We need a six-axis collaborative robot arm on a bench stand, carrying a hand-held 3D scanner round machined parts. The buyers are contract inspection shops that run the arms all day beside their people, without a fence (ISO/TS 15066), and pay for every repair. Their own fitter should swap a dead joint in an hour with hand tools, and be able to fold a dead arm by hand. Plan on 3,000 a year. Build cost should stay under $6,000 without scanner and control cabinet.

It must carry 5 kg, scanner and bracket included, with the load's centre up to 850 mm from the base axis and 80 mm off the tool face. I want 180°/s on every axis, ±0.1 mm repeatability, IP54, and a full turn each way on every joint when the scanner is off. If power fails, it holds its load. Keep the arm under 21 kg and everything on the bench under 45 kg. The tool face is ISO 9409-1-50-4-M6. The base fits customers' machines: four M8 on a 132 mm circle, with two 8 mm pins on the same circle. The cabinet gives 48 V, 4 A typical and 12 A peak, plus a two-wire bus.

The bench has four M10 threads in a 190 × 305 mm rectangle, and a cable hole on its centre line, 85 mm in from one short side. Stay within 300 × 700 mm, with the shoulder 380 to 470 mm up. The scanner weighs 0.85 kg and has an M6 thread and a 6 mm pin hole in its side, 85 mm apart lengthwise and 64 mm across. Its two leads have 11 mm plugs, and someone will snag them: 100 N mustn't shift anything. We're a machining and assembly shop. Tooling money is tight, so each die has to earn its keep, and nobody here welds aluminium.

# The design

**1. What the shoulder must carry**

The shoulder sets the scale. With the arm level, my mass budget is:
- upper arm with two joints: 8.4 kg at 0.21 m
- forearm with one joint: 2.3 kg at 0.66 m
- last two joints and flange: 2.6 kg at 0.87 m
- hose and brackets: 2 kg at 0.4 m
- load: 5 kg at 0.85 m

Together that is 10.6 kg·m × 9.81 = 104 N m. I give the large joints 150 N m peak, which leaves 46 N m for acceleration.

At wrist 1, the load's centre lies at most √(95² + 162²) = 188 mm from the axis. That is 9.2 N m, or at most 10.5 N m with the wrist's own weight.

**2. One joint, drawn in two sizes**

Motors could sit inside purpose-made arm castings. That needs a die for nearly every link, and a dead motor means stripping the arm. Instead, every axis is a closed T-shaped module with its output at one end, a cap at the other and a port at the side. The next link bolts to either face.

One size for all six axes would save a die. But three large joints in place of small ones add about 7.5 kg near 0.85 m, or 62 N m. The shoulder would then need 166 N m standing still. So there are three joints of 116 mm diameter and three of 76 mm.

The links are 425 and 392.25 mm. With the tool pointing outward, its face reaches 425 + 392 + 82 = 899 mm. The forearm runs 121 mm beside the upper arm, so the tubes can pass.

**3. Gear and motor**

A planetary gear with 3 arcminutes of play would move the tool 0.7 mm at 850 mm. I use strain wave units of 101:1 with built-in crossed roller bearings: size 25 (108 N m average, 157 N m peak) and size 14 (11 and 28 N m).

- Speed: 30 rpm × 101 = 3,030 rpm. The large motor is rated at 3,100 and the small one at 3,800.
- Large torque: 16 A × 0.12 N m/A × 101 = 194 N m before gear losses, so 150 N m needs 77% efficiency.
- Small torque: 0.42 × 101 = 42 N m before losses, for 28 N m.

Frameless motors leave the centre open for wires. A magnetic ring on the output gives the angle at power-up. Its 18 bits are 0.02 mm at 850 mm. An optical disc on the rotor gives finer steps.

**4. A brake that fits under the cap**

A friction brake able to hold the whole joint needs a large magnet. Here a spring lifts an 8 mm pin between the arms of a steel star on the rotor, and a small solenoid keeps it down while powered.

The star is clamped only by friction, so a hard stop slips instead of breaking teeth. In the large joint, 0.12 × 710 N × (11.8 + 10.5) mm = 1.9 N m, or 192 N m at the output. With friction of 0.08 it is still about 128 N m. The small clutch gives 0.19 N m, or 19 N m at the output. With the cap off, a finger on the plunger frees the joint.

The price is a small drop before an arm meets the pin. In a large joint it is up to 90° of rotor, or 0.9° at the output: 13 mm at 850 mm from the shoulder alone.

**5. Couplings a fitter can undo**

Ordinary screws can't be withdrawn in the narrow gap behind a joint. The heads therefore pass through keyhole slots, the link is twisted 9° or 12°, and a thin spanner tightens them. In the large size, ten M4 screws at about 2.5 kN give 10 × 2,500 × 0.15 × 0.0515 = 193 N m of friction. A radial M3 screw enters the pilot ring, which sets the angle and stops the coupling twisting back. The upper tube leaves room beside it, so its two ends take plain M4 socket screws.

A PTFE band under a rubber ring closes each gap. Lip seals, foam gaskets and lapped caps do the rest.

**6. Tubes and elbow**

The upper tube is 86 × 4 mm aluminium. At 150 N m it sees 150,000 / 20,200 = 7 MPa, so stiffness governs. As we can't weld aluminium, the end flanges are bonded on 25 mm plugs and pinned for angle. The bond sees 150,000 / (π × 38.9² × 25) = 1.3 MPa in bending.

The elbow piece narrows from 115 to 75 mm round a bend. A pressure die can't free that hollow, so it is A356, gravity cast round a sand core.

**7. Two routes for the wiring**

Power and bus run from board to board, through each joint's 9.5 mm hollow axle and side port. A swapped joint therefore unplugs at its own board.

The scanner's 11 mm plugs don't pass that bore. Its leads take an outside hose of 42 mm with a 30 mm bore. It slides through three guides and is gripped at the forearm's end. Split clamps hold the brackets without drilling the tubes.

**8. Stand and scanner mount**

Unclamped and fully loaded, the stand would tip: 104 N m against 425 N × 0.125 m = 53 N m. Four M10 knobs hold its 250 × 600 × 25 mm plate to the bench. That plate is aluminium at 10 kg; in steel it would weigh 29 kg and break the 45 kg limit.

The column is steel tube, 100 × 5 × 289 mm. Its tilt costs 104,000 × 289 / (210,000 × 1.69 million) × 850 = 0.07 mm at full reach. An 80 mm tube of the same wall would double that.

The scanner sits on an aluminium angle and side plate, located by a dowel and held by one hand knob.

**Making it at 3,000 a year**

- Housings: 9,000 of each size justify A380 die casting. It asks for 1.3° of draft and 0.5 mm of stock on machined faces.
- Caps: moulded ABS. Gaskets: die-cut foam. Flat rings: moulded NBR.
- Output flanges, axles, shafts, tube ends, base plate and tool flange: turned, then milled or drilled where needed.
- Brake stars, cover plates and heat plates: stamped.
- Stand: bench plate sawn from bar; column welded from sawn tube and laser-cut plate. The column's top is faced to 10 mm afterwards, so that weld distortion isn't bolted into the base.
- Clamps: milled. Guides: laser-cut.
- Bought: gears, motors, bearings, seals, encoders, solenoids, connectors, hose and fasteners.

**Assembly and service**

1. Fit stator, rear bearing, rotor shaft, gear and output flange from the gear side.
2. From the cap side, add brake, board, code ring and cover plate.
3. Build upward from the base plate, locking each coupling with its radial screw before sliding any band and ring into place.
4. Plug in the wires and close the caps. The tool board is wired earlier, before its flange goes on.
5. Add clamps, hose and scanner.

For a swap, open the joint's cap, unplug, slide the rings aside, take out the radial screws, then loosen the couplings and twist. At the upper tube, the screws come right out. Before a coupling is loosened or a brake freed, a sling or a second person must carry the arm beyond it: at the shoulder that is up to 20.3 kg with the load, and 104 N m. The load therefore comes off first, which leaves 15.3 kg and 62 N m. Two 1 t round slings come in the box. Hung from the shop's crane, one round each tube, they have the centre of mass between them: 0.41 m from the shoulder with the arm stretched out. From the elbow on, they don't serve for a swap: forearm and wrists weigh 4.9 kg, with their centre at (2.3 × 0.66 + 2.6 × 0.87) / 4.9 = 0.77 m, past the forearm tube's end at 0.76 m, so they would tip out of a sling. There, and where there is no crane, a second person holds the arm until it is coupled again or set down.

**Check against the brief**

- 5 kg at 850 mm: to be tested. Standing still, on estimated masses, it takes 104 of the gears' 108 N m at the shoulder and at most 10.5 of 11 at wrist 1. Both margins are thin, so the average over a working cycle must be worked out from weighed parts. 5 kg on top of the scanner head would ask 117 N m of the shoulder. The gear bearings' tilting load is still to be confirmed.
- Running all day: not shown. Gear life and motor heat must be worked out for that cycle, and the wires twisting in the axles tested for life.
- 180°/s: to be tested under load. The motors' ratings allow it, with only 2% in hand on the large one, and its 150 N m peak rests on 77% gear efficiency. If the gear gives less, the board must supply more than 16 A. Full torque and full speed together are 471 W at the output. With gear losses that exceeds the supply's 576 W, so the controller must limit it.
- ±0.1 mm, IP54 and ISO/TS 15066: to be tested. Contact is sensed from motor current and position, without torque sensors. The load can move at π × 0.85 = 2.7 m/s with one joint turning, and faster with several, so the speed allowed beside people must be worked out from the standard's contact limits.
- Full turn each way: missed. The elbow ends near ±160°, where the wrist meets the upper arm. The shoulder can't swing the arm straight down, as it stands 425 mm up and the elbow's axis is 425 mm out. The hose limits the first three axes even with the scanner off. The joints have no stops, so the controller must set these limits and keep wrist 3's cap off the forearm. The hose must come off with the scanner, and its brackets too, as guides left on the upper arm would stop the elbow sooner: undo the four split clamps and the column's clip. Even a shoulder 470 mm up leaves only 45 mm below the elbow's axis, for a joint of 58 mm radius, so I ask the buyer: are these elbow and shoulder limits acceptable?
- Holding without power: met on calculated clutch torque, after the small drop: with friction of 0.08, 128 N m against 104 at the shoulder and 13 against 10.5 at wrist 1. Catching from full speed is to be tested. The large clutch slips above the gear's 157 N m repeated peak, so emergency stops must stay rare.
- Folding a dead arm by hand: the brakes can be freed, cap off, joint by joint; the force to turn the gears backward is to be tested. A crane or a second person must carry the arm meanwhile.
- Mass: met by estimate, 18.4 of 21 kg for the arm and 39.9 of 45 kg in all.
- Bench space and shoulder height: met, 250 × 600 mm of 300 × 700, and 425 mm between 380 and 470.
- Tool, base, bench and scanner interfaces: met. M6 threads on 50 mm; M8 holes and 8 mm pins on 132 mm; knobs at 190 × 305 mm, cable hole 85 mm in; scanner screw and pin 85 × 64 mm apart.
- Supply: 48 V and the two-wire bus fit. The 4 A typical draw is still to be worked out, and the controller must keep the peak to 12 A.
- 100 N on the scanner's leads: missed. The clamps hold a snagged hose: 100 N × 0.128 m = 13 N m, against 2 × 0.15 × 8,000 × 0.0375 = 90 N m from two M5 screws at about 4 kN each. But the leads aren't anchored in it, so a pull on one reaches its plug. The plastic end holder's grip on the hose is to be tested. Both leads must be clamped where they leave the column, at the end holder and on the scanner's bracket, and each clamp tested at 100 N. With friction of 0.3, a lead needs 100 / (2 × 0.3) = 167 N of squeeze, which its wires must stand. The leads' way through the clamps is still to be worked out: they have only about 38 mm between the column's hole and the hose to turn in, and must reach the scanner's plugs without a sharp bend.
- One-hour swap: to be tested. Besides the hand tools, it takes a second person, or at the base and shoulder a crane. The brief names only a fitter, so I ask the buyer: can that help be counted on, for folding too?
- $6,000: not costed. Two shared joint sizes, common dies and bonded stock tube serve it. It must be priced before release, gears and motors first.

**Open points**

The model below doesn't have these yet:
- clamps for the scanner's leads

Release waits for them, for the sums and tests above, and for the buyer's answers on the elbow, the shoulder and the second person.

design.py (build123d, millimetres) builds the pieces and their assembly, and ends with product, the parts list, where each made piece names the folder of its shop programs. Its other words: bodies: what moves as one, the first standing still; joins: how the copies of a body hold; joints: a tree, each at 0 in the pose drawn; stops: copies that meet at the end of a range; couples: gears, screws, belts and cables; followers: pushed along until they touch; springs: their two ends; cables: drawn only; order: each copy with the way it comes from, and how far; show: about six seconds of the product at work; stands: false if it is held, hung or bolted down; mounted: what a wall, door or bench holds; yearly: how many are made in a year; spec: the ratings, loads, sizes and flows of such a product; drives: what moves each axis; tools: tool points with their payload; unit: two parts of one bought reducer or screw. Part 1 of 3:

FILE: design.py
"""Six-axis collaborative arm (5 kg, 850 mm) on an inspection stand, with a hose and a 3D scanner."""

from functools import cache
from math import ceil, cos, dist, radians, sin, tan
from types import SimpleNamespace

from build123d import *


# ---- Links
SHOULDER_HEIGHT = 89.2
UPPER_ARM = 425
FOREARM = 392.25
WRIST_OFFSET = 109.15  # axis 5 beside axis 1
TOOL_FACE = 82.3  # from axis 5

# ---- Pose, degrees
BASE_CABLE_ANGLE = -67
BASE_ANGLE = 90
SHOULDER_ANGLE = 25.5
ELBOW_ANGLE = 105.5
WRIST_ANGLES = (-12, -51, -39)

# ---- Screws: thread -> pitch, tap drill, clearance hole, socket head, key
PITCH = {2: 0.4, 2.5: 0.45, 3: 0.5, 4: 0.7, 5: 0.8, 6: 1, 8: 1.25, 10: 1.5}
TAP_DRILL = {2.5: 2.05, 3: 2.5, 4: 3.3, 5: 4.2, 6: 5, 8: 6.8, 10: 8.5}
CLEAR = {2: 2.4, 3: 3.4, 4: 4.5, 5: 5.5, 6: 6.6, 8: 9, 10: 11}
HEAD = {2: 3.8, 3: 5.5, 4: 7, 5: 8.5, 6: 10, 8: 13}
KEY = {2: 1.5, 3: 2.5, 4: 3, 5: 4, 6: 5, 8: 6}
SLIP = 0.025  # a close pilot's radius under its bore's
CENTRING = 0.005  # the same where it centres a gear or a code ring
COUPLING_SLIP = 0.05  # the same where the modules are twisted together by hand
RUBBER_GRIP = 0.15  # a thin rubber part's radius over its bore's
PLUG_GRIP = 0.6  # the same for a solid plug: squeezed 13%
PRESS = 0.02  # a pressed shaft's radius over its bore's
JOURNAL = 0.005  # the same in a ball bearing, k5
BEARING_GRIP = 0.005  # the rear bearing's seat's radius under its outer ring's, K6
BOND = 0.025  # glue line
SEAT = 0.01  # a dowel hole's radius under its dowel's
LEAD_IN = 0.4
SCREW_FLAT = (0.3, 3)  # under a set screw: deep, wide

# ---- The two joint sizes. A joint's z runs from its output to its cap, its x out of the side port.
LARGE = SimpleNamespace(
    name="Large", r=58, port_r=57.5, port=68, out=67.7, blend=8, rim=35.5, top=62, cap_round=9,
    m=4, screws=10, screw_r=51.5, screw_length=12, keyhole=8.6, twist=9, flange_t=4.5, gap=4, pilot_r=46.5,
    post_r=48, post_angles=(45, 135, 225, 315), board_r=52,
    gear_r=55, gear_length=34, gear_flange=22, gear_screws=12, gear_screw_r=51, gear_screw_length=30,
    output_r=45, output_bore_r=31, output_screw_r=38.5, output_screw_length=12, hub_t=9.5, hub_grip=5, spigot_r=46, spigot_h=2,
    seal_t=5, input_seal=(30, 37, 4), cam_bore_r=13.5, cam_t=11,
    stator_r=42.5, stator_bore_r=31.5, stack=23, stack_top=5.5, winding=5.5, winding_r=40.3, rotor_bore_r=25.5,
    bearing=(25, 37, 7), bearing_spring=(31, 36.5), deck=21, web=5, rear_wall=3.5, rib_top=9, port_floor=27,
    pin_r=34, solenoid_r=36, pin_angle=180, star_arms=4, wire=2, power_plug=(7, 11), power_pole=3.5,
    sockets=dict(power_port=(41, 25), power_axle=(44, -88), bus_port=(45, 78), bus_axle=(45, -108), motor=(41, -25), brake=(37, 208)),
    rated=108, peak=150,
)
SMALL = SimpleNamespace(
    name="Small", r=38, port_r=37.5, port=46.5, out=48.15, blend=7, rim=23.5, top=55, cap_round=7,
    m=3, screws=8, screw_r=33, screw_length=10, keyhole=6.6, twist=12, flange_t=3.5, gap=3.5, pilot_r=29,
    post_r=28.5, post_angles=(67.5, 180, 292.5), board_r=33,
    gear_r=35, gear_length=23.5, gear_flange=14, gear_screws=8, gear_screw_r=32, gear_screw_length=20,
    output_r=25, output_bore_r=18, output_screw_r=22, output_screw_length=8, hub_t=5, hub_grip=3, spigot_r=27.5, spigot_h=1.5,
    seal_t=3.5, input_seal=(22, 28, 4), cam_bore_r=9.5, cam_t=6.5,
    stator_r=25, stator_bore_r=17.5, stack=14, stack_top=-0.5, winding=4, winding_r=23.1, rotor_bore_r=13,
    bearing=(17, 26, 5), bearing_spring=(21, 25.5), deck=12, web=4, rear_wall=3, rib_top=5, port_floor=21,
    pin_r=20.5, solenoid_r=22.5, pin_angle=125, star_arms=3, wire=1.5, power_plug=(7, 8), power_pole=1.98,
    sockets=dict(power_port=(26.5, 38), power_axle=(26.5, -138), bus_port=(27, 88), bus_axle=(27, -100), motor=(26, -38), brake=(20.5, 166)),
    rated=11, peak=28,
)
RATIO = 101  # flexspline held, circular spline turning
SPEED = 180

# ---- Housings and caps
RIM_SLOPE = 22
TOP_SLOPE = 5
WALL = 2.4  # at the rim
DRAFT = 1.3
STOCK = 0.5  # on the castings' machined faces
RIB = 3
POST = 8
WINDOW = (16, 14)  # wire way from the port to the board
LEAD_WAY = 13  # from the stator to the board; the motor's plug passes it
GUARD_T, GUARD_TOP, GUARD_GAP = 1.6, 9.5, 1  # the wall between it and the brake star
BAND_STEP = (0.7, 1)  # the slide band's seat on each side of a coupling's gap: deep, long
BAND_T = 0.5
RING_STRETCH, RING_PROUD, RING_GROOVE = 0.02, 0.5, (0.8, 0.2)  # the flat ring is moulded 2% small; its groove: wide, deep
PILOT_H, PILOT_WALL, PILOT_DEPTH = 6, 3.5, 6.3  # a coupling's pilot ring, and its recess
# A radial screw enters a hole in each pilot: it clocks the coupling, and locks it against twisting back.
RADIAL_SCREW, RADIAL_LENGTH, RADIAL_HOLE, RADIAL_SPOT = 3.7, 14, 3.1, (6.2, 0.5)  # behind the coupling's face; its spot face: across, deep
CAP_WALL = 2
CAP_BEAD = (1.5, 3.5)  # proud, high above the gasket
CAP_LIP, CAP_PLAY, CAP_LIP_END = 1.4, 0.2, 55  # the bead laps the housing's rim, up to this angle from the port
CAP_TAPER = (2.4, 1.2)  # the top's radius is so much less, its centre so much nearer the port
CAP_RECESS = 6.8
CAP_FLUTE = (6, 0.6)  # below the screw opposite the port: wide, deep
GASKET_T, GASKET_SQUEEZED, GASKET_W = 2, 1.35, 3.2  # closed-cell foam, squeezed by a third: 70 N on a large cap

# ---- Under each cap, heights above the housing's deck
STANDOFFS = (15, 10, 6)
BOARD_T, PLATE_T = 1.6, 1.5
BOARD_Z = STANDOFFS[0]
BOARD_TOP = BOARD_Z + BOARD_T
PLATE_Z = BOARD_TOP + STANDOFFS[1]
PLATE_TOP = PLATE_Z + PLATE_T
CAP_SEAT = PLATE_TOP + STANDOFFS[2]
BOARD_BORE, BOARD_NOTCH, POST_HOLE = 14, 10, 3.2
CORNER = 1.2  # of stamped outlines
TONGUE_R, TONGUE_W, TONGUE_SLOT = (33, 42), 3.5, 1.5  # two tongues in the large cover plate, to tie leads to
HUB_BORE, HUB_D, HUB_FLANGE, HUB_Z, HUB_SCREW, HUB_SCREW_ANGLES = 16, 20, 27, 1.2, (2.5, 5), (135, 225)
STAR_Z, STAR_T, STAR_BORE, STAR_ROOT, STAR_FILLET, STAR_ARM = 5, 2, 20.2, 30, 3, (7, 3)  # an arm's width at root and tip
STAR_FACET = 45  # degrees at most between the corners of the star's rim
# Phosphated and oiled, the stars slip at 1.9 N m (large) and 0.19 N m (small): they hold the full load, and spare the gears in a hard stop.
CLUTCH_GAP, CLUTCH_BORE, DISC_SPRING, WAVE_T, WAVE_PRELOAD = 1.1, 20.4, (30, 0.8), 0.35, 0.2
CIRCLIP_T, CIRCLIP_GROOVE = 1.2, (19, 1.3)  # DIN 471 for a shaft of 20
BEARING_FLOAT, BEARING_PLAY = 1, 0.02  # the front bearing's outer ring slides, and a wave spring presses it
SNAP_T, SNAP_W, SNAP_GROOVE = 1.2, 1.75, (0.4, 1.3)  # snap rings hold the rear bearing on its shaft and in its seat; their grooves: deep, wide
DISC_Z, DISC_T, DISC_D = 11.3, 0.7, 32
READ_HEAD = (4, 6, 1.5)
MAGNET_GAP, MAGNET_T, MAGNET_D = 0.2, 4, 26
MAGNET_Z = BOARD_TOP + READ_HEAD[2] + MAGNET_GAP
RING_TRAVEL = 0.7  # either way along the axle: the code ring is laid on a shim on its read head, and then locked
RING_SCREW, RING_SCREW_ANGLE = (2, 6), 110  # it bears on a flat
MOTOR_HEAD_AT, OUTPUT_HEAD_AT = (13.5, 270), (10.5, 90)  # radius, angle
PIN_D, PIN_LENGTH, PIN_POCKET, PIN_TOP, STROKE = 8, 9.5, (4, 7), STAR_Z - 0.7, 3
PIN_BOSS, PIN_BOSS_TOP, PIN_FLOOR, PIN_VENT = 12, STAR_Z - 0.8, -6, 2
# 0.11 N/mm: 0.3 N with the brake on, six times the weight of pin and plunger, and 0.63 N let go
SPRING_D, SPRING_WIRE, SPRING_COILS, SPRING_FREE = 3.2, 0.25, 14, 13.5
SPRING_FITTED = PIN_TOP - PIN_LENGTH + PIN_POCKET[1] - PIN_FLOOR
SOLENOID, SOLENOID_SCREWS, PLUNGER_TAIL, PLUNGER_TOP = (10, 16, 16), 11.5, 3, 30
PLUNGER_D, PLUNGER_ENDS, PUSH_ROD = 4.5, (14, 22), 2
HEAT_PLATE_Z, HEAT_PLATE_T, HEAT_BOSS_R, HEAT_BOSS_ANGLES = 10.3, 2, 39.8, (-55, -70)  # in the large joints
HEAT_PLATE = [(19, 0), (19, -31), (19, -62), (34, -78), (45, -77), (46, -62), (44, -52), (37, -46), (37, -11)]  # radius, angle
GAP_PAD, GAP_PAD_AT = (14, 19, 2), (27, -2.5)  # on the bridge's lower transistors, along and beside the radius of its socket
SHAFT_BORE = 13.5
AXLE_D, AXLE_BORE, AXLE_SEAT, AXLE_GRIP, AXLE_BEARING = 12.5, 9.5, 11.5, 6.5, (12, 21, 5)  # the leads pass with their plugs on
AXLE_TIP, AXLE_TOP = AXLE_BEARING[0], PLATE_TOP - 0.5  # its end stays clear of the wire bush's lid
BUSH_D, BUSH_FLANGE, BUSH_FLANGE_T, BUSH_BARB, BUSH_SLIT = 23, 26, 1.4, 0.3, 2.2
PLUG_H, LOW_PLUG_H = 10, 4.5
SMALL_PLUG, PHASE_PLUG, TOOL_BOARD_PLUG, BUS_POLE, PHASE_POLE = (4, 5.6), (6, 12), (4, 10), 1.25, 3.96
HEADER_HOLE = 1.7  # for the 1.14 square posts of headers of pitch 3.96
BUS_WIRE = 1.1

for size in (LARGE, SMALL):  # levels along the joint's axis
    size.end = size.flange_t + size.gap - size.out
    size.gear_face = size.hub_t - size.out
    size.seat = size.gear_face + size.gear_length
    size.axle_end = -size.out - size.spigot_h
    size.nose = size.axle_end + AXLE_GRIP + BEARING_FLOAT + size.bearing[2]
    size.roof = size.stack_top + size.winding + 1.2
    size.bearing_top = size.deck - 1
    size.bearing_low = size.bearing_top - size.bearing[2]
    size.bearing_mouth = size.bearing_low - 3
    size.bearing_seat_r = size.bearing[1] / 2 - BEARING_GRIP
    size.band_r = size.port_r - BAND_STEP[0]
    size.thread = size.screw_length - size.flange_t + 1.2
    size.gear_thread = size.gear_screw_length - size.gear_flange + 1.2
    size.window_z = size.deck + 8
    size.star_r = size.pin_r - 0.3
    size.lead_r = size.winding_r + size.wire
POST_THREAD = 7

# ---- Base plate
BASE_D, BASE_RIM, BASE_BOLT_R, BASE_BOLT_HOLE, BASE_BOLT_SEAT, BASE_NOTCH = 149, 16, 66, 8.5, 9, 15
BASE_H = SHOULDER_HEIGHT - LARGE.out
BASE_FLOOR, BASE_ROOM, BASE_PIN, BASE_PIN_DEPTH = 3, 88, 8, 8
BASE_CABLE_Z, BASE_CABLE, BASE_CABLE_HOLE = 9, 7, 10
BASE_SCREW_ANGLE, BASE_SCREW_NOTCH = 180, 8  # the radial screw lies opposite the cable

# ---- Tubes and elbow
UPPER_TUBE_D, FOREARM_TUBE_D = 86, 75
UPPER_TUBE_WALL, FOREARM_TUBE_WALL, TUBE_PLUG = 4, 3, 25
TUBE_PIN, TUBE_PIN_Z = (3, 8), 19  # a pin clocks each bonded end, in line with its radial screw
ELBOW_SCREW_ANGLE = -90  # the radial screw at the elbow's small end
FOREARM_COLLAR = 4
ELBOW_OFFSET = LARGE.port + LARGE.out + SMALL.port + SMALL.out - WRIST_OFFSET
ELBOW_FACE, ELBOW_PORT = ELBOW_OFFSET - LARGE.out, 63
ELBOW_WALL, ELBOW_LANDS, ELBOW_BORES = 4, (13, 11), (88, 54)
# Sections of the bend: inner point (x, z), outer point (x, z), half width
ELBOW_ROWS = [((57.5, 56), (-57.5, 56), 57.5), ((57.5, 49), (-57.5, 40), 57.5), ((57.5, 44), (-55, 18), 57), ((58, 41), (-43, -7), 55),
              ((58.5, 39.5), (-21, -26), 51), ((59.5, 38.5), (7, -35), 45.5), ((61.5, 37.5), (36, -37.5), 40), ((65.5, 37.5), (65.5, -37.5), 37.5)]
UPPER_TUBE_LENGTH = UPPER_ARM - 2 * (LARGE.port + LARGE.flange_t)
FOREARM_END = SMALL.flange_t + SMALL.gap + FOREARM_COLLAR
FOREARM_TUBE_LENGTH = FOREARM - ELBOW_PORT - SMALL.port - 2 * FOREARM_END

# ---- Tool flange, ISO 9409-1-50-4-M6
TOOL_H = TOOL_FACE - SMALL.out
TOOL_SPIGOT, TOOL_SPIGOT_H, TOOL_RECESS, TOOL_RECESS_H, TOOL_BOLT_R, TOOL_THREAD, TOOL_PIN, TOOL_PIN_DEPTH = 63, 6.5, 31.5, 6, 25, 10, 6, 7
TOOL_SEAM, TOOL_SEAM_SIZE, TOOL_SOCKET_Z, TOOL_PLUG, TOOL_SCREW_ANGLE = 26, (0.5, 0.3), 19.5, 8, 90
TOOL_ROOM, TOOL_FLOOR, TOOL_BOARD_D, TOOL_POST_R = 55, 15, 46, 18.5

# ---- Stand
BENCH_PLATE = (250, 600, 25)
BENCH_KNOBS = [(x, y) for x in (-95, 95) for y in (85, -220)]
FOOT_D, FOOT_T, FOOT_BOLT_R, FOOT_KNOB_ANGLE = 220, 12, 95, 255
COLUMN_D, COLUMN_TOP_T, STAND_H = 100, 10, 336
COLUMN_WALL, STAND_BORE, BENCH_CABLE_HOLE = 5, 60, 25
BENCH_STUD = BENCH_PLATE[2]  # the knobs clamp the plate down; their studs go on 15 into the bench's threads, and are drawn to its top only
COLUMN_Z = BENCH_PLATE[2] + FOOT_T
COLUMN_LENGTH = STAND_H - COLUMN_TOP_T - COLUMN_Z
GUSSET = (22, 45, 8)
CLIP_ANGLE, CLIP_Z = -30, 247
STAND_SOCKET_ANGLE, STAND_SOCKET_Z, STAND_SOCKET_HOLE = -100, 250, 16
LEAD_ENTRY_ANGLE, LEAD_ENTRY_HOLE, LEAD_ENTRY_BORE = -65, 20, 16  # the scanner's leads pass into the column with their plugs on

# ---- Hose and its brackets
HOSE_D, HOSE_ROOT, HOSE_PITCH, HOSE_OFFSET = 42, 37, 12, 102
HOSE_BORE = 30
UPPER_CLAMPS, UPPER_CLAMP_W, UPPER_HOSE = (96, 324), 22, (48, 26)  # the hose: where it starts, links
FOREARM_CLAMPS, FOREARM_CLAMP_W, FOREARM_HOSE = (90, 308), 30, (82, 20)
CLAMP_WALL, CLAMP_SLIT, CLAMP_EAR, CLAMP_EAR_T, CLAMP_SCREW, CLAMP_FILLET = 7, 1, 17, 12, 11.5, 5.5
CLAMP_PAD, CLAMP_PAD_TOP, CLAMP_LEDGE, LEDGE_DEPTH = 44, 68, 48, 12
GUIDE_T, GUIDE_W, GUIDE_OPENING, GUIDE_SLOT, GUIDE_SCREWS, LINER_T, LINER_PLAY = 8, 70, 45, 26, [(-11, 58), (11, 58)], 6, 0.6
LINER_SCREWS = [(x, y) for x in (-20.5, 20.5) for y in (HOSE_OFFSET - 20.5, HOSE_OFFSET + GUIDE_SLOT + 20.5)]

# ---- Scanner and its bracket: z along the tool, y toward the scanner's cable end
BRACKET_W, BRACKET_T, BRACKET_BACK, BRACKET_FRONT, BRACKET_DROP = 78, 10, -43, 77, 80
BRACKET_SECTION = [(BRACKET_BACK, 0), (BRACKET_FRONT, 0), (BRACKET_FRONT, BRACKET_DROP), (BRACKET_FRONT - BRACKET_T, BRACKET_DROP),
                   (BRACKET_FRONT - BRACKET_T, BRACKET_T), (BRACKET_BACK, BRACKET_T)]
SIDE_PLATE_T, SIDE_THREAD = 8, 10
SIDE_PLATE = [(-43, 0), (77, 0), (77, 116), (42, 116), (-43, 40)]
SIDE_SCREWS = [(-25, 5), (40, 5), (72, 55)]
SCANNER_KNOB = (60, 100)
SCANNER_PIN_AT, SCANNER_PIN = (-25, 36), (6, 16)  # keeps the scanner from turning about the knob
SCANNER_ROWS = [(-150, 26, 74, 102), (-132, 52, 70, 120), (-85, 62, 76, 132), (0, 60, 86, 138), (75, 62, 84, 136), (135, 64, 74, 132), (158, 52, 80, 126)]  # y, width, z from, z to
SCANNER_X = 4  # its middle beside the tool's axis
SCANNER_PLUGS = [(-11, 138), (11, 138)]
SCANNER_PLUG_END = 42
SCANNER_LEAD, TIE_W, TIE_T, TIE_BITE = 4.5, 4.8, 1, 0.3

UP, DOWN = (Align.CENTER, Align.CENTER, Align.MIN), (Align.CENTER, Align.CENTER, Align.MAX)


# ================================================================ Helpers
def polar(r, angle):
    return r * cos(radians(angle)), r * sin(radians(angle))


def bolt_circle(r, count):
    """Even places on a circle, half a step off the x axis."""
    return [polar(r, (k + 0.5) * 360 / count) for k in range(count)]


def posts(s):
    return [polar(s.post_r, a) for a in s.post_angles]


def around(r, angle, z=0):
    """A place at that radius and angle, its x pointing outward."""
    return Rot(0, 0, angle) * Pos(r, 0, z)


def frame(origin, x, z):
    return Plane(origin, x, z).location


def lean(height):
    return abs(height) * tan(radians(DRAFT))


def chamfered(corners):
    """Corners (r, z) or (r, z, chamfer) as plain points."""
    points = []
    for k, (r, z, *c) in enumerate(corners):
        near = [corners[k - 1][:2], corners[(k + 1) % len(corners)][:2]]
        points += [(r + (p[0] - r) * c[0] / dist(p, (r, z)), z + (p[1] - z) * c[0] / dist(p, (r, z))) for p in near] if c else [(r, z)]
    return points


def section(corners):
    """Half a section through the z axis, to revolve."""
    with BuildSketch(Plane.XZ) as sketch:
        Polygon(*chamfered(corners), align=None)
    return sketch.sketch


def ring(bore, outside, low, high):
    return section([(bore / 2, low), (outside / 2, low), (outside / 2, high), (bore / 2, high)])


def drilled(d, depth):
    Cylinder(d / 2, depth, align=DOWN, mode=Mode.SUBTRACT)


def tapped(m, depth):
    """A blind thread, drilled two pitches deeper."""
    drilled(m, depth)
    drilled(TAP_DRILL[m], depth + 2 * PITCH[m])


def reamed(d, depth):
    """A blind H7 hole, with the drilled one running on under it."""
    drilled(d, depth)
    drilled(d - 0.2, depth + 0.6)


def sloped(height, slope):
    """A plane through the joint's axis at that height, rising toward the port."""
    return Plane(Pos(0, 0, height) * Rot(0, -slope, 0))


def port_face(x):
    return Plane((x, 0, 0), (0, 0, 1), (1, 0, 0))


def keyholes(s):
    """Twist-lock slots: heads and washers pass the wide ends."""
    with BuildSketch() as slots:
        for k in range(s.screws):
            angle = (k + 0.5) * 360 / s.screws
            narrow, wide = Vector(polar(s.screw_r, angle)), Vector(polar(s.screw_r, angle + s.twist))
            SlotCenterPoint((narrow + wide) / 2, wide, CLEAR[s.m])
            with Locations(wide):
                Circle(s.keyhole / 2)
    return slots.sketch


def radial_seat(s):
    """Where the radial screw bears, from the middle of a coupling's face."""
    return Pos(s.port_r - RADIAL_SPOT[1], 0, -RADIAL_SCREW) * Rot(0, 90, 0)


def coupling_threads(s):
    """The ring of threads in a coupling's face, and the radial screw's."""
    with Locations(*bolt_circle(s.screw_r, s.screws)):
        tapped(s.m, s.thread)
    with Locations(radial_seat(s)):
        Cylinder(RADIAL_SPOT[0] / 2, 6, align=UP, mode=Mode.SUBTRACT)
        drilled(3, s.port_r - s.pilot_r)


def pilot_corners(s):
    return [(s.pilot_r - COUPLING_SLIP, -PILOT_H, LEAD_IN), (s.pilot_r - COUPLING_SLIP, 0), (s.port_r, 0, 0.3)]


def pilot_hole(s):
    """Takes the radial screw's end."""
    with Locations(radial_seat(s)):
        drilled(RADIAL_HOLE, s.port_r / 2)


def screw_flat(r, angle, z):
    with Locations(around(r, angle, z)):
        Box(2 * SCREW_FLAT[0], r, SCREW_FLAT[1], mode=Mode.SUBTRACT)


def heat_bosses(s):
    return [polar(HEAT_BOSS_R, a) for a in HEAT_BOSS_ANGLES if s is LARGE]


# ================================================================ Housings, caps and rings
def housing_skin(s):
    """Barrel and side port, blended, with stock on the three faces."""
    with BuildPart() as skin:
        Cylinder(s.r, 4 * s.r, rotation=(0, 0, 180))
        with BuildSketch(Plane.YZ):
            Circle(s.port_r)
        extrude(amount=s.port + STOCK)
        fillet([e for e in skin.edges() if e.geom_type not in (GeomType.LINE, GeomType.CIRCLE)], s.blend)
        split(bisect_by=Plane.XY.offset(s.end - STOCK), keep=Keep.TOP)
        split(bisect_by=sloped(s.rim, RIM_SLOPE).offset(STOCK), keep=Keep.BOTTOM)
        Cylinder(s.r - 5, s.deck + STAR_Z, align=UP)  # metal for the bosses that rise past the rim's low side
    return skin.part


def gear_room(s):
    """As cast: the steps for gear unit, stator and rear bearing"""
    seat_r, low = s.bearing[1] / 2, s.bearing_mouth
    gear, stator, coils, mouth = s.gear_r - 0.2, s.stator_r - 0.3, s.winding_r + 1, s.end - 6
    with BuildPart() as room:
        revolve(section([(0, mouth), (gear, mouth), (gear - lean(s.seat - mouth), s.seat - STOCK), (stator, s.seat - STOCK),
                         (stator - lean(s.stack_top - s.seat), s.stack_top - STOCK), (coils, s.stack_top - STOCK), (coils - 0.4, s.roof, 0.8),
                         (seat_r + 3.3, s.roof, 0.8), (seat_r + 3, low), (seat_r - 0.3, low), (seat_r - 0.7, s.bearing_top - STOCK),
                         (seat_r - 1.4, s.bearing_top - STOCK), (seat_r - 1.6, s.bearing_top + 2), (0, s.bearing_top + 2)]), Axis.Z)
    return room.part


def board_room(s):
    """As cast: the room under the cap, and the ribbed ring between stator seat and barrel."""
    hub_r, lip, roof, floor = s.bearing[1] / 2 + 3, s.bearing_top + 2, s.roof + s.rear_wall, s.seat + s.web
    inner, outer = s.stator_r + s.rear_wall - 0.5, s.r - WALL
    with BuildPart() as room:
        revolve(section([(0, lip), (hub_r, lip), (hub_r + 0.3, roof, 0.8), (inner, roof, 1), (inner + lean(roof - floor), floor, 1),
                         (outer - lean(s.r - floor), floor, 1), (outer + lean(5), s.r + 5), (0, s.r + 5)]), Axis.Z)
        for width, top in ((2 * s.m + 1, s.seat + s.gear_thread + 4.5), (RIB, s.rib_top)):  # screw bosses, and ribs on them
            with BuildSketch(Plane.XY.offset(floor - 1)):
                with PolarLocations((inner + outer) / 2, s.gear_screws, 180 / s.gear_screws):
                    Rectangle(outer - inner + 4, width)
            extrude(amount=top - floor + 1, taper=DRAFT, mode=Mode.SUBTRACT)
        pin = polar(s.pin_r, s.pin_angle)
        for places, r, top in ((posts(s), POST / 2 - 0.4, STOCK), (heat_bosses(s), POST / 2 - 0.4, HEAT_PLATE_Z + STOCK), ([pin], PIN_BOSS / 2, PIN_BOSS_TOP)):
            for x, y in places:
                with Locations((x, y, s.deck + top)):
                    Cone(r + lean(s.deck + top - floor), r, s.deck + top - floor + 1, align=DOWN, mode=Mode.SUBTRACT)
        with Locations((*pin, s.deck + PIN_FLOOR + STOCK)):  # core for the brake pin's guide
            Cone(PIN_D / 2 - 0.8, PIN_D / 2 - STOCK, PIN_BOSS_TOP - PIN_FLOOR, align=UP)
        guard, top, sill = s.star_r + GUARD_GAP, s.deck + GUARD_TOP, s.stack_top - 2
        with BuildSketch(Plane.XY.offset(roof)):  # guard round the motor's leads
            Rectangle(inner - 2.5, LEAD_WAY + 2 * (GUARD_T + 1), align=(Align.MIN, Align.CENTER))
            Circle(guard - lean(top - roof), mode=Mode.SUBTRACT)
        extrude(amount=top - roof, taper=DRAFT, mode=Mode.SUBTRACT)
        with BuildSketch(Plane.XY.offset(top + 1)):  # and their way, down to the stator's side
            Rectangle(inner + 3, LEAD_WAY + 2 * lean(top - sill), align=(Align.MIN, Align.CENTER))
            Circle(guard + GUARD_T, mode=Mode.SUBTRACT)
        extrude(amount=sill - top - 1, taper=DRAFT)
    return room.part


def port_room(s):
    """As cast: the pocket in the side port, with its screw bosses and the wire window."""
    floor, mouth, wall_r = s.port_floor, s.port + STOCK + 1, s.port_r - 3
    with BuildPart() as room:
        with Locations(port_face(mouth)):
            Cone(wall_r - lean(mouth - floor), wall_r, mouth - floor, align=DOWN)
        with BuildSketch(port_face(floor)):
            with Locations(*[around(s.pilot_r + s.m + 3.6, a) for a in (0, *[(k + 0.5) * 360 / s.screws for k in range(s.screws)])]):
                SlotCenterToCenter(8, 2 * (s.m + lean(mouth - floor)))
        extrude(amount=mouth - floor, taper=DRAFT, mode=Mode.SUBTRACT)
        Cylinder(s.r, 4 * s.r, rotation=(0, 0, 180), mode=Mode.SUBTRACT)
        with BuildSketch(port_face(s.r + 1)):
            with Locations((s.window_z, 0)):
                RectangleRounded(WINDOW[1], WINDOW[0], 5)
        extrude(amount=-6.5, taper=3)
    return room.part


def housing(s):
    seat_r, low = s.bearing_seat_r, s.bearing_mouth
    with BuildPart() as part:
        add(housing_skin(s))
        for room in (gear_room, board_room, port_room):
            add(room(s), mode=Mode.SUBTRACT)
        split(bisect_by=Plane.XY.offset(s.end), keep=Keep.TOP)
        with BuildSketch(sloped(s.rim, RIM_SLOPE)):  # the gasket's face
            Circle(2 * s.r)
            Ellipse((s.r - 4.5) / cos(radians(RIM_SLOPE)), s.r - 4.5, mode=Mode.SUBTRACT)
        extrude(amount=2 * STOCK, mode=Mode.SUBTRACT)
        split(bisect_by=port_face(s.port), keep=Keep.BOTTOM)
        revolve(ring(2 * s.band_r, 2 * s.r + 16, s.end, s.end + BAND_STEP[1]), Axis.Z, mode=Mode.SUBTRACT)
        revolve(section([(0, s.end), (s.gear_r + LEAD_IN, s.end), (s.gear_r, s.end + LEAD_IN), (s.gear_r, s.seat),
                         (s.spigot_r, s.seat, LEAD_IN), (s.spigot_r, s.seat + s.spigot_h + 0.3), (s.stator_r + BOND, s.seat + s.spigot_h + 0.3, LEAD_IN),
                         (s.stator_r + BOND, s.stack_top), (seat_r + LEAD_IN, s.stack_top), (seat_r + LEAD_IN, low), (seat_r, low + LEAD_IN),
                         (seat_r, s.bearing_top), (0, s.bearing_top)]), Axis.Z, mode=Mode.SUBTRACT)  # bored seats
        revolve(ring(seat_r, s.bearing[1] + 2 * SNAP_GROOVE[0], s.bearing_low - SNAP_GROOVE[1], s.bearing_low), Axis.Z, mode=Mode.SUBTRACT)
        with Locations(Pos(0, 0, s.seat) * Rot(180, 0, 0)), Locations(*bolt_circle(s.gear_screw_r, s.gear_screws)):
            tapped(s.m, s.gear_thread)
        with Locations(*[(x, y, s.deck) for x, y in posts(s)], *[(x, y, s.deck + HEAT_PLATE_Z) for x, y in heat_bosses(s)]):
            Cylinder(POST / 2, 2 * STOCK, align=UP, mode=Mode.SUBTRACT)
            tapped(3, POST_THREAD)
        with Locations(around(s.pin_r, s.pin_angle, s.deck + PIN_BOSS_TOP)):  # the brake pin's guide, H7, and its vent
            drilled(PIN_D, PIN_BOSS_TOP - PIN_FLOOR)
            Cone(PIN_D / 2 - LEAD_IN, PIN_D / 2 + LEAD_IN, 2 * LEAD_IN, align=DOWN, mode=Mode.SUBTRACT)
            drilled(PIN_VENT, s.deck + PIN_BOSS_TOP - s.roof)
        with Locations(port_face(s.port)):
            drilled(2 * s.pilot_r, PILOT_DEPTH)
            coupling_threads(s)
    return part.part


def cap_dome(s, inset):
    """The cap's smooth body, or with an inset the room in it."""
    low, high = s.rim - s.r * tan(radians(RIM_SLOPE)) - 1, s.top + 8
    with BuildPart() as dome:
        with BuildSketch(Plane.XY.offset(low)):
            Circle(s.r - 0.2 - inset)
        with BuildSketch(Plane((CAP_TAPER[1], 0, high))):
            Circle(s.r - 0.2 - CAP_TAPER[0] - inset)
        loft()
        split(bisect_by=sloped(s.top - inset, TOP_SLOPE), keep=Keep.BOTTOM)
        fillet(dome.faces().sort_by(Axis.Z)[-1].edges(), s.cap_round - inset)
    return dome.part


def cap_seat(s):
    return sloped(s.rim, RIM_SLOPE).offset(GASKET_SQUEEZED)


def cap_mouth(s):
    """All that lies under the cap: its lip laps the housing's rim and the gasket, and runs out toward the port."""
    x = s.r * cos(radians(CAP_LIP_END))
    with BuildPart() as lip:
        revolve(ring(2 * (s.r + CAP_PLAY), 6 * s.r, -s.r, 2 * s.r), Axis.Z)
        split(bisect_by=sloped(s.rim, RIM_SLOPE).offset(-CAP_LIP), keep=Keep.TOP)
        split(bisect_by=sloped(s.rim + x * (tan(radians(RIM_SLOPE)) - tan(radians(60))), 60), keep=Keep.TOP)
    with BuildPart() as mouth:
        Box(4 * s.r, 4 * s.r, 4 * s.r)
        split(bisect_by=cap_seat(s), keep=Keep.BOTTOM)
        add(lip.part, mode=Mode.SUBTRACT)
    return mouth.part


def cap_flute(s):
    with BuildPart() as flute:
        with BuildSketch():
            Rectangle(s.r + 5, CAP_FLUTE[0] - 2 * lean(s.rim), align=(Align.MAX, Align.CENTER))
        extrude(amount=s.deck + CAP_SEAT + CAP_WALL, taper=-DRAFT / 2)
        add(cap_dome(s, CAP_FLUTE[1]), mode=Mode.SUBTRACT)
    return flute.part


def cap_skin(s):
    floor = s.deck + CAP_SEAT + CAP_WALL
    with BuildPart() as bead:
        Cone(s.r + CAP_BEAD[0] + 0.4, s.r + CAP_BEAD[0] - 0.5, s.top + 10, align=UP)
        split(bisect_by=cap_seat(s).offset(CAP_BEAD[1]), keep=Keep.BOTTOM)
        split(bisect_by=sloped(s.top - 2 * CAP_WALL, TOP_SLOPE), keep=Keep.BOTTOM)
    with BuildPart() as skin:
        add(cap_dome(s, 0))
        with BuildSketch(Plane.XY.offset(floor)):  # scallops for the screws, open to the side
            with Locations(*[around(s.post_r + 5, a) for a in s.post_angles]):
                SlotCenterToCenter(10, CAP_RECESS)
        extrude(amount=14, taper=-2, mode=Mode.SUBTRACT)
        if 180 in s.post_angles:
            add(cap_flute(s), mode=Mode.SUBTRACT)
        add(bead.part)
        add(cap_mouth(s), mode=Mode.SUBTRACT)
        with Locations(*[(x, y, floor) for x, y in posts(s)]):
            drilled(CLEAR[3], CAP_WALL)
    return skin.part


def cap_room(s):
    with BuildPart() as room:
        add(cap_dome(s, CAP_WALL))
        with BuildSketch(Plane.XY.offset(s.deck + CAP_SEAT)):  # the recesses' walls, joined to the skirt
            with Locations(*[around(s.post_r + 5, a) for a in s.post_angles]):
                SlotCenterToCenter(10, CAP_RECESS + 3)
        extrude(amount=14, taper=-2, mode=Mode.SUBTRACT)
    return room.part


def cap(s):
    with BuildPart() as part:
        add(cap_skin(s))
        add(cap_room(s), mode=Mode.SUBTRACT)
    return part.part


def gasket(s):
    with BuildPart() as part:
        with BuildSketch():
            Ellipse(s.r / cos(radians(RIM_SLOPE)), s.r)
            Ellipse(s.r / cos(radians(RIM_SLOPE)) - GASKET_W, s.r - GASKET_W, mode=Mode.SUBTRACT)
        extrude(amount=GASKET_T)
    return part.part


def band_ends(s):
    """From the flange's back: band and ring lap the steps on both sides of the gap."""
    return 0.1 - BAND_STEP[1], s.gap + BAND_STEP[1]


def slide_band(s):
    with BuildPart() as part:
        revolve(ring(2 * s.band_r, 2 * (s.band_r + BAND_T), *band_ends(s)), Axis.Z)
    return part.part


def flat_ring(s):
    """As moulded; stretched over the slide band, its two inner beads press that onto the steps."""
    (low, high), (wide, deep), r, bore, bead = band_ends(s), RING_GROOVE, s.r + RING_PROUD, s.band_r + BAND_T, BAND_STEP[1]
    middle, crest = (low + high) / 2, round(bore * (1 - RING_STRETCH), 2)
    with BuildPart() as part:
        revolve(section([(crest, low), (r, low), (r, middle - wide / 2), (r - deep, middle), (r, middle + wide / 2), (r, high), (crest, high),
                         (crest, high - bead / 2), (bore, high - bead), (bore, low + bead), (crest, low + bead / 2)]), Axis.Z)
    return part.part


# ================================================================ Base, tubes, elbow and tool flange
def base_plate_profile():
    r, floor = BASE_D / 2, BASE_H - PILOT_DEPTH
    return [(0, 0), (r, 0, 0.5), (r, BASE_RIM), (r - 3, BASE_RIM + 3), (LARGE.r, BASE_H - 1), (LARGE.r, BASE_H), (LARGE.pilot_r, BASE_H, LEAD_IN),
            (LARGE.pilot_r, floor), (BASE_ROOM / 2, floor), (BASE_ROOM / 2, BASE_FLOOR), (0, BASE_FLOOR)]


BASE_PINS = [(0, BASE_BOLT_R), (0, -BASE_BOLT_R)]


def make_base_plate():
    with BuildPart() as part:
        revolve(section(base_plate_profile()), Axis.Z)
        with BuildSketch(Plane.XY.offset(BASE_BOLT_SEAT)):
            with PolarLocations(BASE_BOLT_R + 10, 4, 45):
                SlotCenterToCenter(20, BASE_NOTCH)
        extrude(amount=BASE_H, mode=Mode.SUBTRACT)
        with Locations((0, 0, BASE_H)), Locations(*bolt_circle(BASE_BOLT_R, 4)):
            drilled(BASE_BOLT_HOLE, BASE_H)
        face = around(0, BASE_SCREW_ANGLE, BASE_H)
        with Locations(face):
            coupling_threads(LARGE)
        with BuildSketch(face * radial_seat(LARGE)):
            SlotCenterPoint((-RADIAL_SCREW, 0), (0, 0), BASE_SCREW_NOTCH)
        extrude(amount=BASE_D / 2, mode=Mode.SUBTRACT)
        with Locations(Rot(180, 0, 0)), Locations(*BASE_PINS):
            reamed(BASE_PIN + 2 * SLIP, BASE_PIN_DEPTH)
        with Locations(Pos(BASE_D / 2, 0, BASE_CABLE_Z) * Rot(0, 90, 0)):
            drilled(BASE_CABLE_HOLE, (BASE_D - BASE_ROOM) / 2 + 2)
    return part.part


def tube_profile(d, wall, length):
    return [(d / 2 - wall, 0, LEAD_IN), (d / 2, 0, 0.3), (d / 2, length, 0.3), (d / 2 - wall, length, LEAD_IN)]


def tube_pins(d, length, twist):
    """The two pins' places on a tube's skin; twist: from the first to the second."""
    return [around(d / 2, angle, z) * Rot(0, 90, 0) for angle, z in ((0, TUBE_PIN_Z), (twist, length - TUBE_PIN_Z))]


def tube(d, wall, length, twist):
    with BuildPart() as part:
        revolve(section(tube_profile(d, wall, length)), Axis.Z)
        with Locations(*tube_pins(d, length, twist)):
            drilled(TUBE_PIN[0], 2 * wall)
    return part.part


UPPER_TUBE = (UPPER_TUBE_D, UPPER_TUBE_WALL, UPPER_TUBE_LENGTH, 0)
FOREARM_TUBE = (FOREARM_TUBE_D, FOREARM_TUBE_WALL, FOREARM_TUBE_LENGTH, 180 - ELBOW_SCREW_ANGLE)


def plug_radius(d, wall):
    return d / 2 - wall - 0.1


def pin_seat(d, wall, shoulder):
    with Locations(Pos(plug_radius(d, wall), 0, shoulder + TUBE_PIN_Z) * Rot(0, 90, 0)):
        drilled(TUBE_PIN[0] - 2 * SEAT, TUBE_PIN[1])


def tube_flange_profile():
    s, plug_r, mouth = LARGE, plug_radius(UPPER_TUBE_D, UPPER_TUBE_WALL), LARGE.pilot_r - PILOT_WALL
    return [(plug_r - 3, -s.spigot_h, LEAD_IN), (mouth, -s.spigot_h), (mouth, -PILOT_H, 0.3), *pilot_corners(s), (s.port_r, s.flange_t, 0.5),
            (plug_r, s.flange_t), (plug_r, s.flange_t + TUBE_PLUG, 1), (plug_r - 3, s.flange_t + TUBE_PLUG, LEAD_IN)]


def make_tube_flange():
    with BuildPart() as part:
        revolve(section(tube_flange_profile()), Axis.Z)
        with Locations(*bolt_circle(LARGE.screw_r, LARGE.screws)):
            Hole(CLEAR[LARGE.m] / 2)
        pilot_hole(LARGE)
        pin_seat(UPPER_TUBE_D, UPPER_TUBE_WALL, LARGE.flange_t)
    return part.part


def elbow_bend(inset=0):
    """The bend from the elbow's output to the forearm, through elliptical sections that fan round its inner corner."""
    with BuildPart() as bend:
        for inner, outer, half_width in ELBOW_ROWS:
            a, b = Vector(inner[0], 0, inner[1]), Vector(outer[0], 0, outer[1])
            with BuildSketch(Plane((a + b) / 2, a - b, (a - b).cross(Vector(0, 1, 0)))):
                with BuildLine():
                    Spline(*[(((a - b).length / 2 - inset) * x, (half_width - inset) * y) for x, y in bolt_circle(1, 20)], periodic=True)
                make_face()
        loft()
    return bend.part


def elbow_room(prints=5):
    """The sand core: the bend's inside, less a land for the screws at each end"""
    with BuildPart() as room:
        add(elbow_bend(ELBOW_WALL))
        split(bisect_by=Plane.XY.offset(ELBOW_FACE - ELBOW_LANDS[0]), keep=Keep.BOTTOM)
        split(bisect_by=port_face(ELBOW_PORT - ELBOW_LANDS[1]), keep=Keep.BOTTOM)
        for face, land, bore in zip((Plane.XY.offset(ELBOW_FACE + prints), port_face(ELBOW_PORT + prints)), ELBOW_LANDS, ELBOW_BORES):
            with Locations(face):
                Cylinder(bore / 2, prints + land + 1, align=DOWN)
    return room.part


ELBOW_SMALL_FACE = port_face(ELBOW_PORT).location * Rot(0, 0, ELBOW_SCREW_ANGLE)


def make_elbow():
    with BuildPart() as part:
        add(elbow_bend())
        add(elbow_room(), mode=Mode.SUBTRACT)
        for s, face in ((LARGE, Pos(0, 0, ELBOW_FACE)), (SMALL, ELBOW_SMALL_FACE)):
            split(bisect_by=Plane(face), keep=Keep.BOTTOM)
            with Locations(face):
                drilled(2 * s.pilot_r, PILOT_DEPTH)
                Cone(s.pilot_r - LEAD_IN, s.pilot_r + LEAD_IN, 2 * LEAD_IN, align=DOWN, mode=Mode.SUBTRACT)
                coupling_threads(s)
    return part.part


def forearm_end_profile():
    s, plug_r, tip, mouth = SMALL, plug_radius(FOREARM_TUBE_D, FOREARM_TUBE_WALL), FOREARM_END + TUBE_PLUG, SMALL.pilot_r - 4
    return [(mouth, -PILOT_H, LEAD_IN), *pilot_corners(s), (s.port_r, FOREARM_END, 0.3),
            (plug_r, FOREARM_END), (plug_r, tip, 1), (plug_r - 3, tip, LEAD_IN), (plug_r - 3, FOREARM_END + 1), (mouth, FOREARM_END + 1, LEAD_IN)]


def make_forearm_end():
    s = SMALL
    with BuildPart() as part:
        revolve(section(forearm_end_profile()), Axis.Z)
        revolve(ring(2 * s.pilot_r, 2 * s.r, s.flange_t, s.flange_t + s.gap), Axis.Z, mode=Mode.SUBTRACT)  # room for the heads and a thin spanner
        revolve(ring(2 * s.band_r, 2 * s.r, s.flange_t - BAND_STEP[1], s.flange_t + s.gap + BAND_STEP[1]), Axis.Z, mode=Mode.SUBTRACT)
        extrude(keyholes(s), s.flange_t, mode=Mode.SUBTRACT)
        pilot_hole(s)
        pin_seat(FOREARM_TUBE_D, FOREARM_TUBE_WALL, FOREARM_END)
    return part.part


def tool_flange_profile():
    s, floor = SMALL, TOOL_H - PILOT_DEPTH
    return [(TOOL_PLUG / 2, TOOL_RECESS_H), (TOOL_RECESS / 2, TOOL_RECESS_H), (TOOL_RECESS / 2, 0, 0.5), (TOOL_SPIGOT / 2, 0, 0.8), (TOOL_SPIGOT / 2, TOOL_SPIGOT_H),
            (s.port_r, TOOL_SPIGOT_H, 1.5), (s.port_r, TOOL_H, 0.3), (s.pilot_r, TOOL_H, LEAD_IN), (s.pilot_r, floor), (TOOL_ROOM / 2, floor),
            (TOOL_ROOM / 2, TOOL_FLOOR), (TOOL_PLUG / 2, TOOL_FLOOR)]


TOOL_POSTS = [(TOOL_POST_R, 0), (-TOOL_POST_R, 0)]


def make_tool_flange():
    with BuildPart() as part:
        revolve(section(tool_flange_profile()), Axis.Z)
        revolve(ring(2 * (SMALL.port_r - TOOL_SEAM_SIZE[1]), 2 * SMALL.r, TOOL_SEAM, TOOL_SEAM + TOOL_SEAM_SIZE[0]), Axis.Z, mode=Mode.SUBTRACT)
        with Locations(around(0, TOOL_SCREW_ANGLE, TOOL_H)):
            coupling_threads(SMALL)
        with Locations((0, 0, TOOL_FLOOR)), Locations(*TOOL_POSTS):
            tapped(3, POST_THREAD)
        with Locations(Rot(0, 180, 0)):
            with Locations(*bolt_circle(TOOL_BOLT_R, 4)):
                tapped(6, TOOL_THREAD)
            with Locations((0, TOOL_BOLT_R)):
                reamed(TOOL_PIN, TOOL_PIN_DEPTH)
        with Locations(Pos(0, SMALL.port_r, TOOL_SOCKET_Z) * Rot(-90, 0, 0)):
            drilled(8, 12)  # M8 x 1 for the tool socket
    return part.part


# ================================================================ Stand
FOOT_BOLTS = [polar(FOOT_BOLT_R, BASE_CABLE_ANGLE + 45 + 90 * k) for k in range(4)]
FOOT_KNOB = polar(FOOT_BOLT_R, BASE_CABLE_ANGLE + FOOT_KNOB_ANGLE)


def make_bench_plate():
    with BuildPart() as part:
        Box(*BENCH_PLATE, align=UP)
        for d, places in ((CLEAR[10], BENCH_KNOBS), (8, FOOT_BOLTS), (6, [FOOT_KNOB]), (BENCH_CABLE_HOLE, [(0, 0)])):
            with Locations(*places):
                Hole(d / 2)
    return part.part


def make_column_foot():
    with BuildPart() as part:
        revolve(ring(STAND_BORE, FOOT_D, 0, FOOT_T), Axis.Z)
        with Locations(*FOOT_BOLTS):
            Hole(CLEAR[8] / 2)
        with Locations(FOOT_KNOB):
            Hole(CLEAR[6] / 2)
    return part.part


CLIP_SCREW_DROP = 30  # the hose clip's screw below the hose


def make_column():
    with BuildPart() as part:
        revolve(ring(COLUMN_D - 2 * COLUMN_WALL, COLUMN_D, 0, COLUMN_LENGTH), Axis.Z)
        for d, angle, z in ((5, CLIP_ANGLE, CLIP_Z - CLIP_SCREW_DROP), (STAND_SOCKET_HOLE, STAND_SOCKET_ANGLE, STAND_SOCKET_Z), (LEAD_ENTRY_HOLE, LEAD_ENTRY_ANGLE, CLIP_Z)):
            with Locations(around(COLUMN_D / 2, angle, z - COLUMN_Z) * Rot(0, 90, 0)):
                drilled(d, 2 * COLUMN_WALL)
    return part.part


def make_column_top():
    with BuildPart() as part:
        revolve(ring(STAND_BORE, BASE_D, 0, COLUMN_TOP_T), Axis.Z)
        with Locations(*bolt_circle(BASE_BOLT_R, 4)):
            Hole(CLEAR[8] / 2)
        with Locations(*BASE_PINS):
            Hole(BASE_PIN / 2 - SEAT)
    return part.part


def make_gusset():
    w, h, t = GUSSET
    with BuildPart() as part:
        with BuildSketch():
            Polygon((5, 0), (w, 0), (w, 5), (5, h), (0, h), (0, 5), align=None)
        extrude(amount=t)
    return part.part

# ================================================================ Hose brackets: z along the tube, y toward the hose
def clamp_outline(d, pad):
    """Half a split clamp, with its two ears; the saddle has a pad for the guide."""
    with BuildSketch() as half:
        Circle(d / 2 + CLAMP_WALL)
        RectangleRounded(d + 2 * CLAMP_EAR, 2 * CLAMP_EAR_T, 1.5)
        if pad:
            Polygon((-d / 2 + 2, 24), (d / 2 - 2, 24), (CLAMP_PAD / 2, CLAMP_PAD_TOP), (-CLAMP_PAD / 2, CLAMP_PAD_TOP), align=None)
        fillet([v for v in half.vertices() if abs(v.Y - CLAMP_EAR_T) < 0.01 and abs(v.X) < d / 2 + CLAMP_WALL], CLAMP_FILLET)
        Circle(d / 2, mode=Mode.SUBTRACT)
        split(bisect_by=Plane.ZX.offset(CLAMP_SLIT / 2))
    return half.sketch


def clamp_screws(d, y):
    return [Pos(side * (d / 2 + CLAMP_SCREW), y, 0) * Rot(-90, 0, 0) for side in (-1, 1)]


def strap(d, width):
    with BuildPart() as part:
        extrude(clamp_outline(d, False), width / 2, both=True)
        with Locations(*clamp_screws(d, CLAMP_EAR_T)):
            drilled(CLEAR[5], CLAMP_EAR_T)
            Cylinder((HEAD[5] + 1) / 2, 8, align=UP, mode=Mode.SUBTRACT)
    return part.part


def saddle(d, width):
    with BuildPart() as part:
        extrude(clamp_outline(d, True), width / 2, both=True)
        with Locations(*clamp_screws(d, CLAMP_EAR_T + 1)):
            drilled(5, CLAMP_EAR_T + 1)
        with Locations((0, CLAMP_LEDGE, width / 2)):
            Box(2 * d, d, LEDGE_DEPTH, align=(Align.CENTER, Align.MIN, Align.MAX), mode=Mode.SUBTRACT)
        with Locations(*GUIDE_SCREWS):
            Hole(5 / 2)
    return part.part


def make_hose_guide():
    with BuildPart() as part:
        with BuildSketch() as outline:
            with Locations((0, CLAMP_LEDGE + 0.3)):
                Rectangle(CLAMP_PAD, HOSE_OFFSET - CLAMP_LEDGE, align=(Align.CENTER, Align.MIN))
            with Locations((0, HOSE_OFFSET + GUIDE_SLOT / 2)):
                SlotCenterToCenter(GUIDE_SLOT, GUIDE_W, rotation=90)
                fillet(outline.vertices().sort_by(Axis.Y)[:4], 4)
                SlotCenterToCenter(GUIDE_SLOT, GUIDE_OPENING, rotation=90, mode=Mode.SUBTRACT)
        extrude(amount=GUIDE_T)
        with Locations(*GUIDE_SCREWS):
            Hole(CLEAR[5] / 2)
        with Locations(*LINER_SCREWS):
            Hole(3 / 2)
    return part.part


def make_guide_liner():
    """Wear plate on the guide; it is thicker than the hose's grooves are wide, so that the ribs slide through."""
    with BuildPart() as part:
        with BuildSketch():
            with Locations((0, HOSE_OFFSET + GUIDE_SLOT / 2)):
                SlotCenterToCenter(GUIDE_SLOT, GUIDE_W - 1, rotation=90)
                SlotCenterToCenter(GUIDE_SLOT - LINER_PLAY, HOSE_D + LINER_PLAY, rotation=90, mode=Mode.SUBTRACT)
            with Locations(*LINER_SCREWS):
                Circle(CLEAR[3] / 2, mode=Mode.SUBTRACT)
        extrude(amount=LINER_T)
    return part.part


def hose(links):
    """A straight run of the ribbed hose, from the middle of a groove."""
    rib = [(HOSE_ROOT / 2, 1.3), (HOSE_D / 2, 2.8), (HOSE_D / 2, HOSE_PITCH - 2.8), (HOSE_ROOT / 2, HOSE_PITCH - 1.3)]
    length = links * HOSE_PITCH
    with BuildPart() as part:
        revolve(section([(HOSE_BORE / 2, 0), (HOSE_ROOT / 2, 0), *[(r, z + k * HOSE_PITCH) for k in range(links) for r, z in rib],
                         (HOSE_ROOT / 2, length), (HOSE_BORE / 2, length)]), Axis.Z)
    return part.part


HOLDER_ENDS = (-18, 30)


def make_hose_holder():
    low, high = HOLDER_ENDS
    with BuildPart() as part:
        with Locations((0, CLAMP_LEDGE + 0.3, 0)):
            Box(CLAMP_PAD - 4, 36, GUIDE_T, align=(Align.CENTER, Align.MIN, Align.MIN))
        with Locations((0, CLAMP_PAD_TOP + 0.5, low + 4)):
            Box(CLAMP_PAD - 4, 18, 32, align=(Align.CENTER, Align.MIN, Align.MIN))
        with Locations((0, HOSE_OFFSET, low)):
            Cylinder(24.5, high - low, align=UP)
            with Locations((0, 0, 8)):
                Cylinder(27.5, 32, align=UP)
            with Locations((0, 0, 10), (0, 0, 26)), PolarLocations(27, 5, 10, 200):  # latch and ribs
                Box(11, 9, 12, align=UP)
            Cylinder(HOSE_D / 2, high - low, align=UP, mode=Mode.SUBTRACT)
        with Locations(*GUIDE_SCREWS):
            Hole(CLEAR[5] / 2)
    return part.part


def make_hose_clip():
    """P-clip: its foot lies on x = 0 and hangs down from the loop."""
    with BuildPart() as part:
        with BuildSketch(Plane.XZ):
            Rectangle(2, CLIP_SCREW_DROP + 8, align=(Align.MIN, Align.MAX))
            with Locations((HOSE_D / 2 + 3.2, 0)):
                Circle(HOSE_D / 2 + 3)
                Circle(HOSE_D / 2, mode=Mode.SUBTRACT)
        extrude(amount=8, both=True)
        with Locations(Pos(2, 0, -CLIP_SCREW_DROP) * Rot(0, 90, 0)):
            drilled(CLEAR[5], 2)
    return part.part


# ================================================================ Inspection head
def make_scanner_bracket():
    with BuildPart() as part:
        with BuildSketch(Plane.YZ):
            Polygon(*BRACKET_SECTION, align=None)
        extrude(amount=BRACKET_W / 2, both=True)
        with Locations(*bolt_circle(TOOL_BOLT_R, 4)):
            Hole(CLEAR[6] / 2)
        with Locations((0, -TOOL_BOLT_R)):
            Hole(TOOL_PIN / 2 - SEAT)
        with Locations(Plane.YZ.offset(BRACKET_W / 2)), Locations(*SIDE_SCREWS):
            tapped(4, SIDE_THREAD)
    return part.part


def make_side_plate():
    with BuildPart() as part:
        with BuildSketch() as outline:
            Polygon(*SIDE_PLATE, align=None)
            fillet(outline.vertices(), 5)
        extrude(amount=SIDE_PLATE_T)
        with Locations(*SIDE_SCREWS):
            Hole(CLEAR[4] / 2)
        with Locations(SCANNER_KNOB):
            Hole(CLEAR[6] / 2)
        with Locations(SCANNER_PIN_AT):
            Hole(SCANNER_PIN[0] / 2 - SEAT)
    return part.part


def make_scanner():
    with BuildPart() as part:
        for y, width, low, high in SCANNER_ROWS:
            with BuildSketch(Plane.XZ.offset(-y)):
                with Locations((0, (low + high) / 2)):
                    RectangleRounded(width, high - low, 10)
        loft()
        with BuildSketch(Plane.YZ) as handle:
            Polygon((-128, 85), (-88, 22), (34, 22), (62, 95), (34, 95), (18, 50), (-72, 50), (-96, 85), align=None)
            fillet(handle.vertices().sort_by(Axis.Y)[:4], 14)
        extrude(amount=15, both=True)
        with Locations((0, BRACKET_FRONT - BRACKET_T / 2, BRACKET_DROP)):  # pad that bears on the bracket
            Box(44, 20, 14, align=UP)
        with Locations(*[(x, y, 84) for x, y in SCANNER_PLUGS]):  # power and data plugs
            Cylinder(5.5, 28, align=DOWN)
            Cylinder(4, 84 - SCANNER_PLUG_END, align=DOWN)
        with Locations((0, -108, 108), (0, 10, 122), (0, 118, 118)):  # two cameras and the laser window
            Cylinder(19, 22, align=UP)
            with Locations((0, 0, 22)):
                drilled(28, 3)
        with Locations(Plane.YZ.offset(BRACKET_W / 2 - SCANNER_X)):  # its mount: a thread and a pin hole
            with Locations(SCANNER_KNOB):
                Cylinder(11, 16, align=DOWN)
                drilled(6, 11)
            with Locations(SCANNER_PIN_AT):
                Cylinder(8, 22, align=DOWN)
                drilled(SCANNER_PIN[0] + 2 * SLIP, 9)
    return part.part


def make_scanner_guard():
    """The bumper round the scanner's cable end, on which it is put down."""
    with BuildPart() as part:
        with BuildSketch(Plane.XZ.offset(-SCANNER_ROWS[-1][0])):
            Polygon((-34, 82), (34, 82), (38, 102), (28, 146), (-28, 146), (-38, 102), align=None)
            Polygon((-31, 86), (31, 86), (34, 102), (25, 142), (-25, 142), (-34, 102), align=None, mode=Mode.SUBTRACT)
            with Locations((0, 150)):
                RectangleRounded(74, 14, 5)
        extrude(amount=-6)
    return part.part


def make_scanner_lamp():
    with BuildPart() as part:
        with Locations(Pos(0, SCANNER_ROWS[0][0], 84) * Rot(90, 0, 0)):
            Cylinder(6, 6, align=UP)
        fillet(part.edges().sort_by(Axis.Y)[0], 4)
    return part.part


# ================================================================ Inside the joints: made pieces
def output_flange_profile(s):
    seat_r, floor, back, nose_r, mouth = s.bearing[1] / 2 + CENTRING, s.axle_end + AXLE_GRIP, s.flange_t - s.out, s.output_bore_r - CENTRING, s.pilot_r - PILOT_WALL
    return [(AXLE_SEAT / 2, s.axle_end), (mouth, s.axle_end), (mouth, -s.out - PILOT_H, 0.3), *[(r, z - s.out, *c) for r, z, *c in pilot_corners(s)],
            (s.port_r, back - BAND_STEP[1]), (s.band_r, back - BAND_STEP[1]), (s.band_r, back),
            (s.output_r + 1.3, back), (s.output_r + 1.3, s.gear_face, LEAD_IN), (nose_r, s.gear_face), (nose_r, s.nose, LEAD_IN),
            (seat_r, s.nose, LEAD_IN), (seat_r, floor), (AXLE_SEAT / 2, floor, 0.3)]


def output_flange(s):
    with BuildPart() as part:
        revolve(section(output_flange_profile(s)), Axis.Z)
        extrude(Pos(0, 0, -s.out) * keyholes(s), s.flange_t, mode=Mode.SUBTRACT)
        with Locations(Pos(0, 0, s.axle_end) * Rot(180, 0, 0)), Locations(*bolt_circle(s.output_screw_r, s.gear_screws)):
            drilled(CLEAR[s.m], s.gear_face - s.axle_end)
            drilled(2 * s.m, s.gear_face - s.hub_grip - s.axle_end)
        with Locations((0, 0, -s.out)):
            pilot_hole(s)
    return part.part


def rotor_shaft_seats(s):
    """Ground radii for the bearings, the wave generator, the input seal, the rotor and the brake hub"""
    return s.bearing[0] / 2 + JOURNAL, s.cam_bore_r + PRESS, s.input_seal[0] / 2, s.rotor_bore_r - BOND, HUB_BORE / 2 - CENTRING
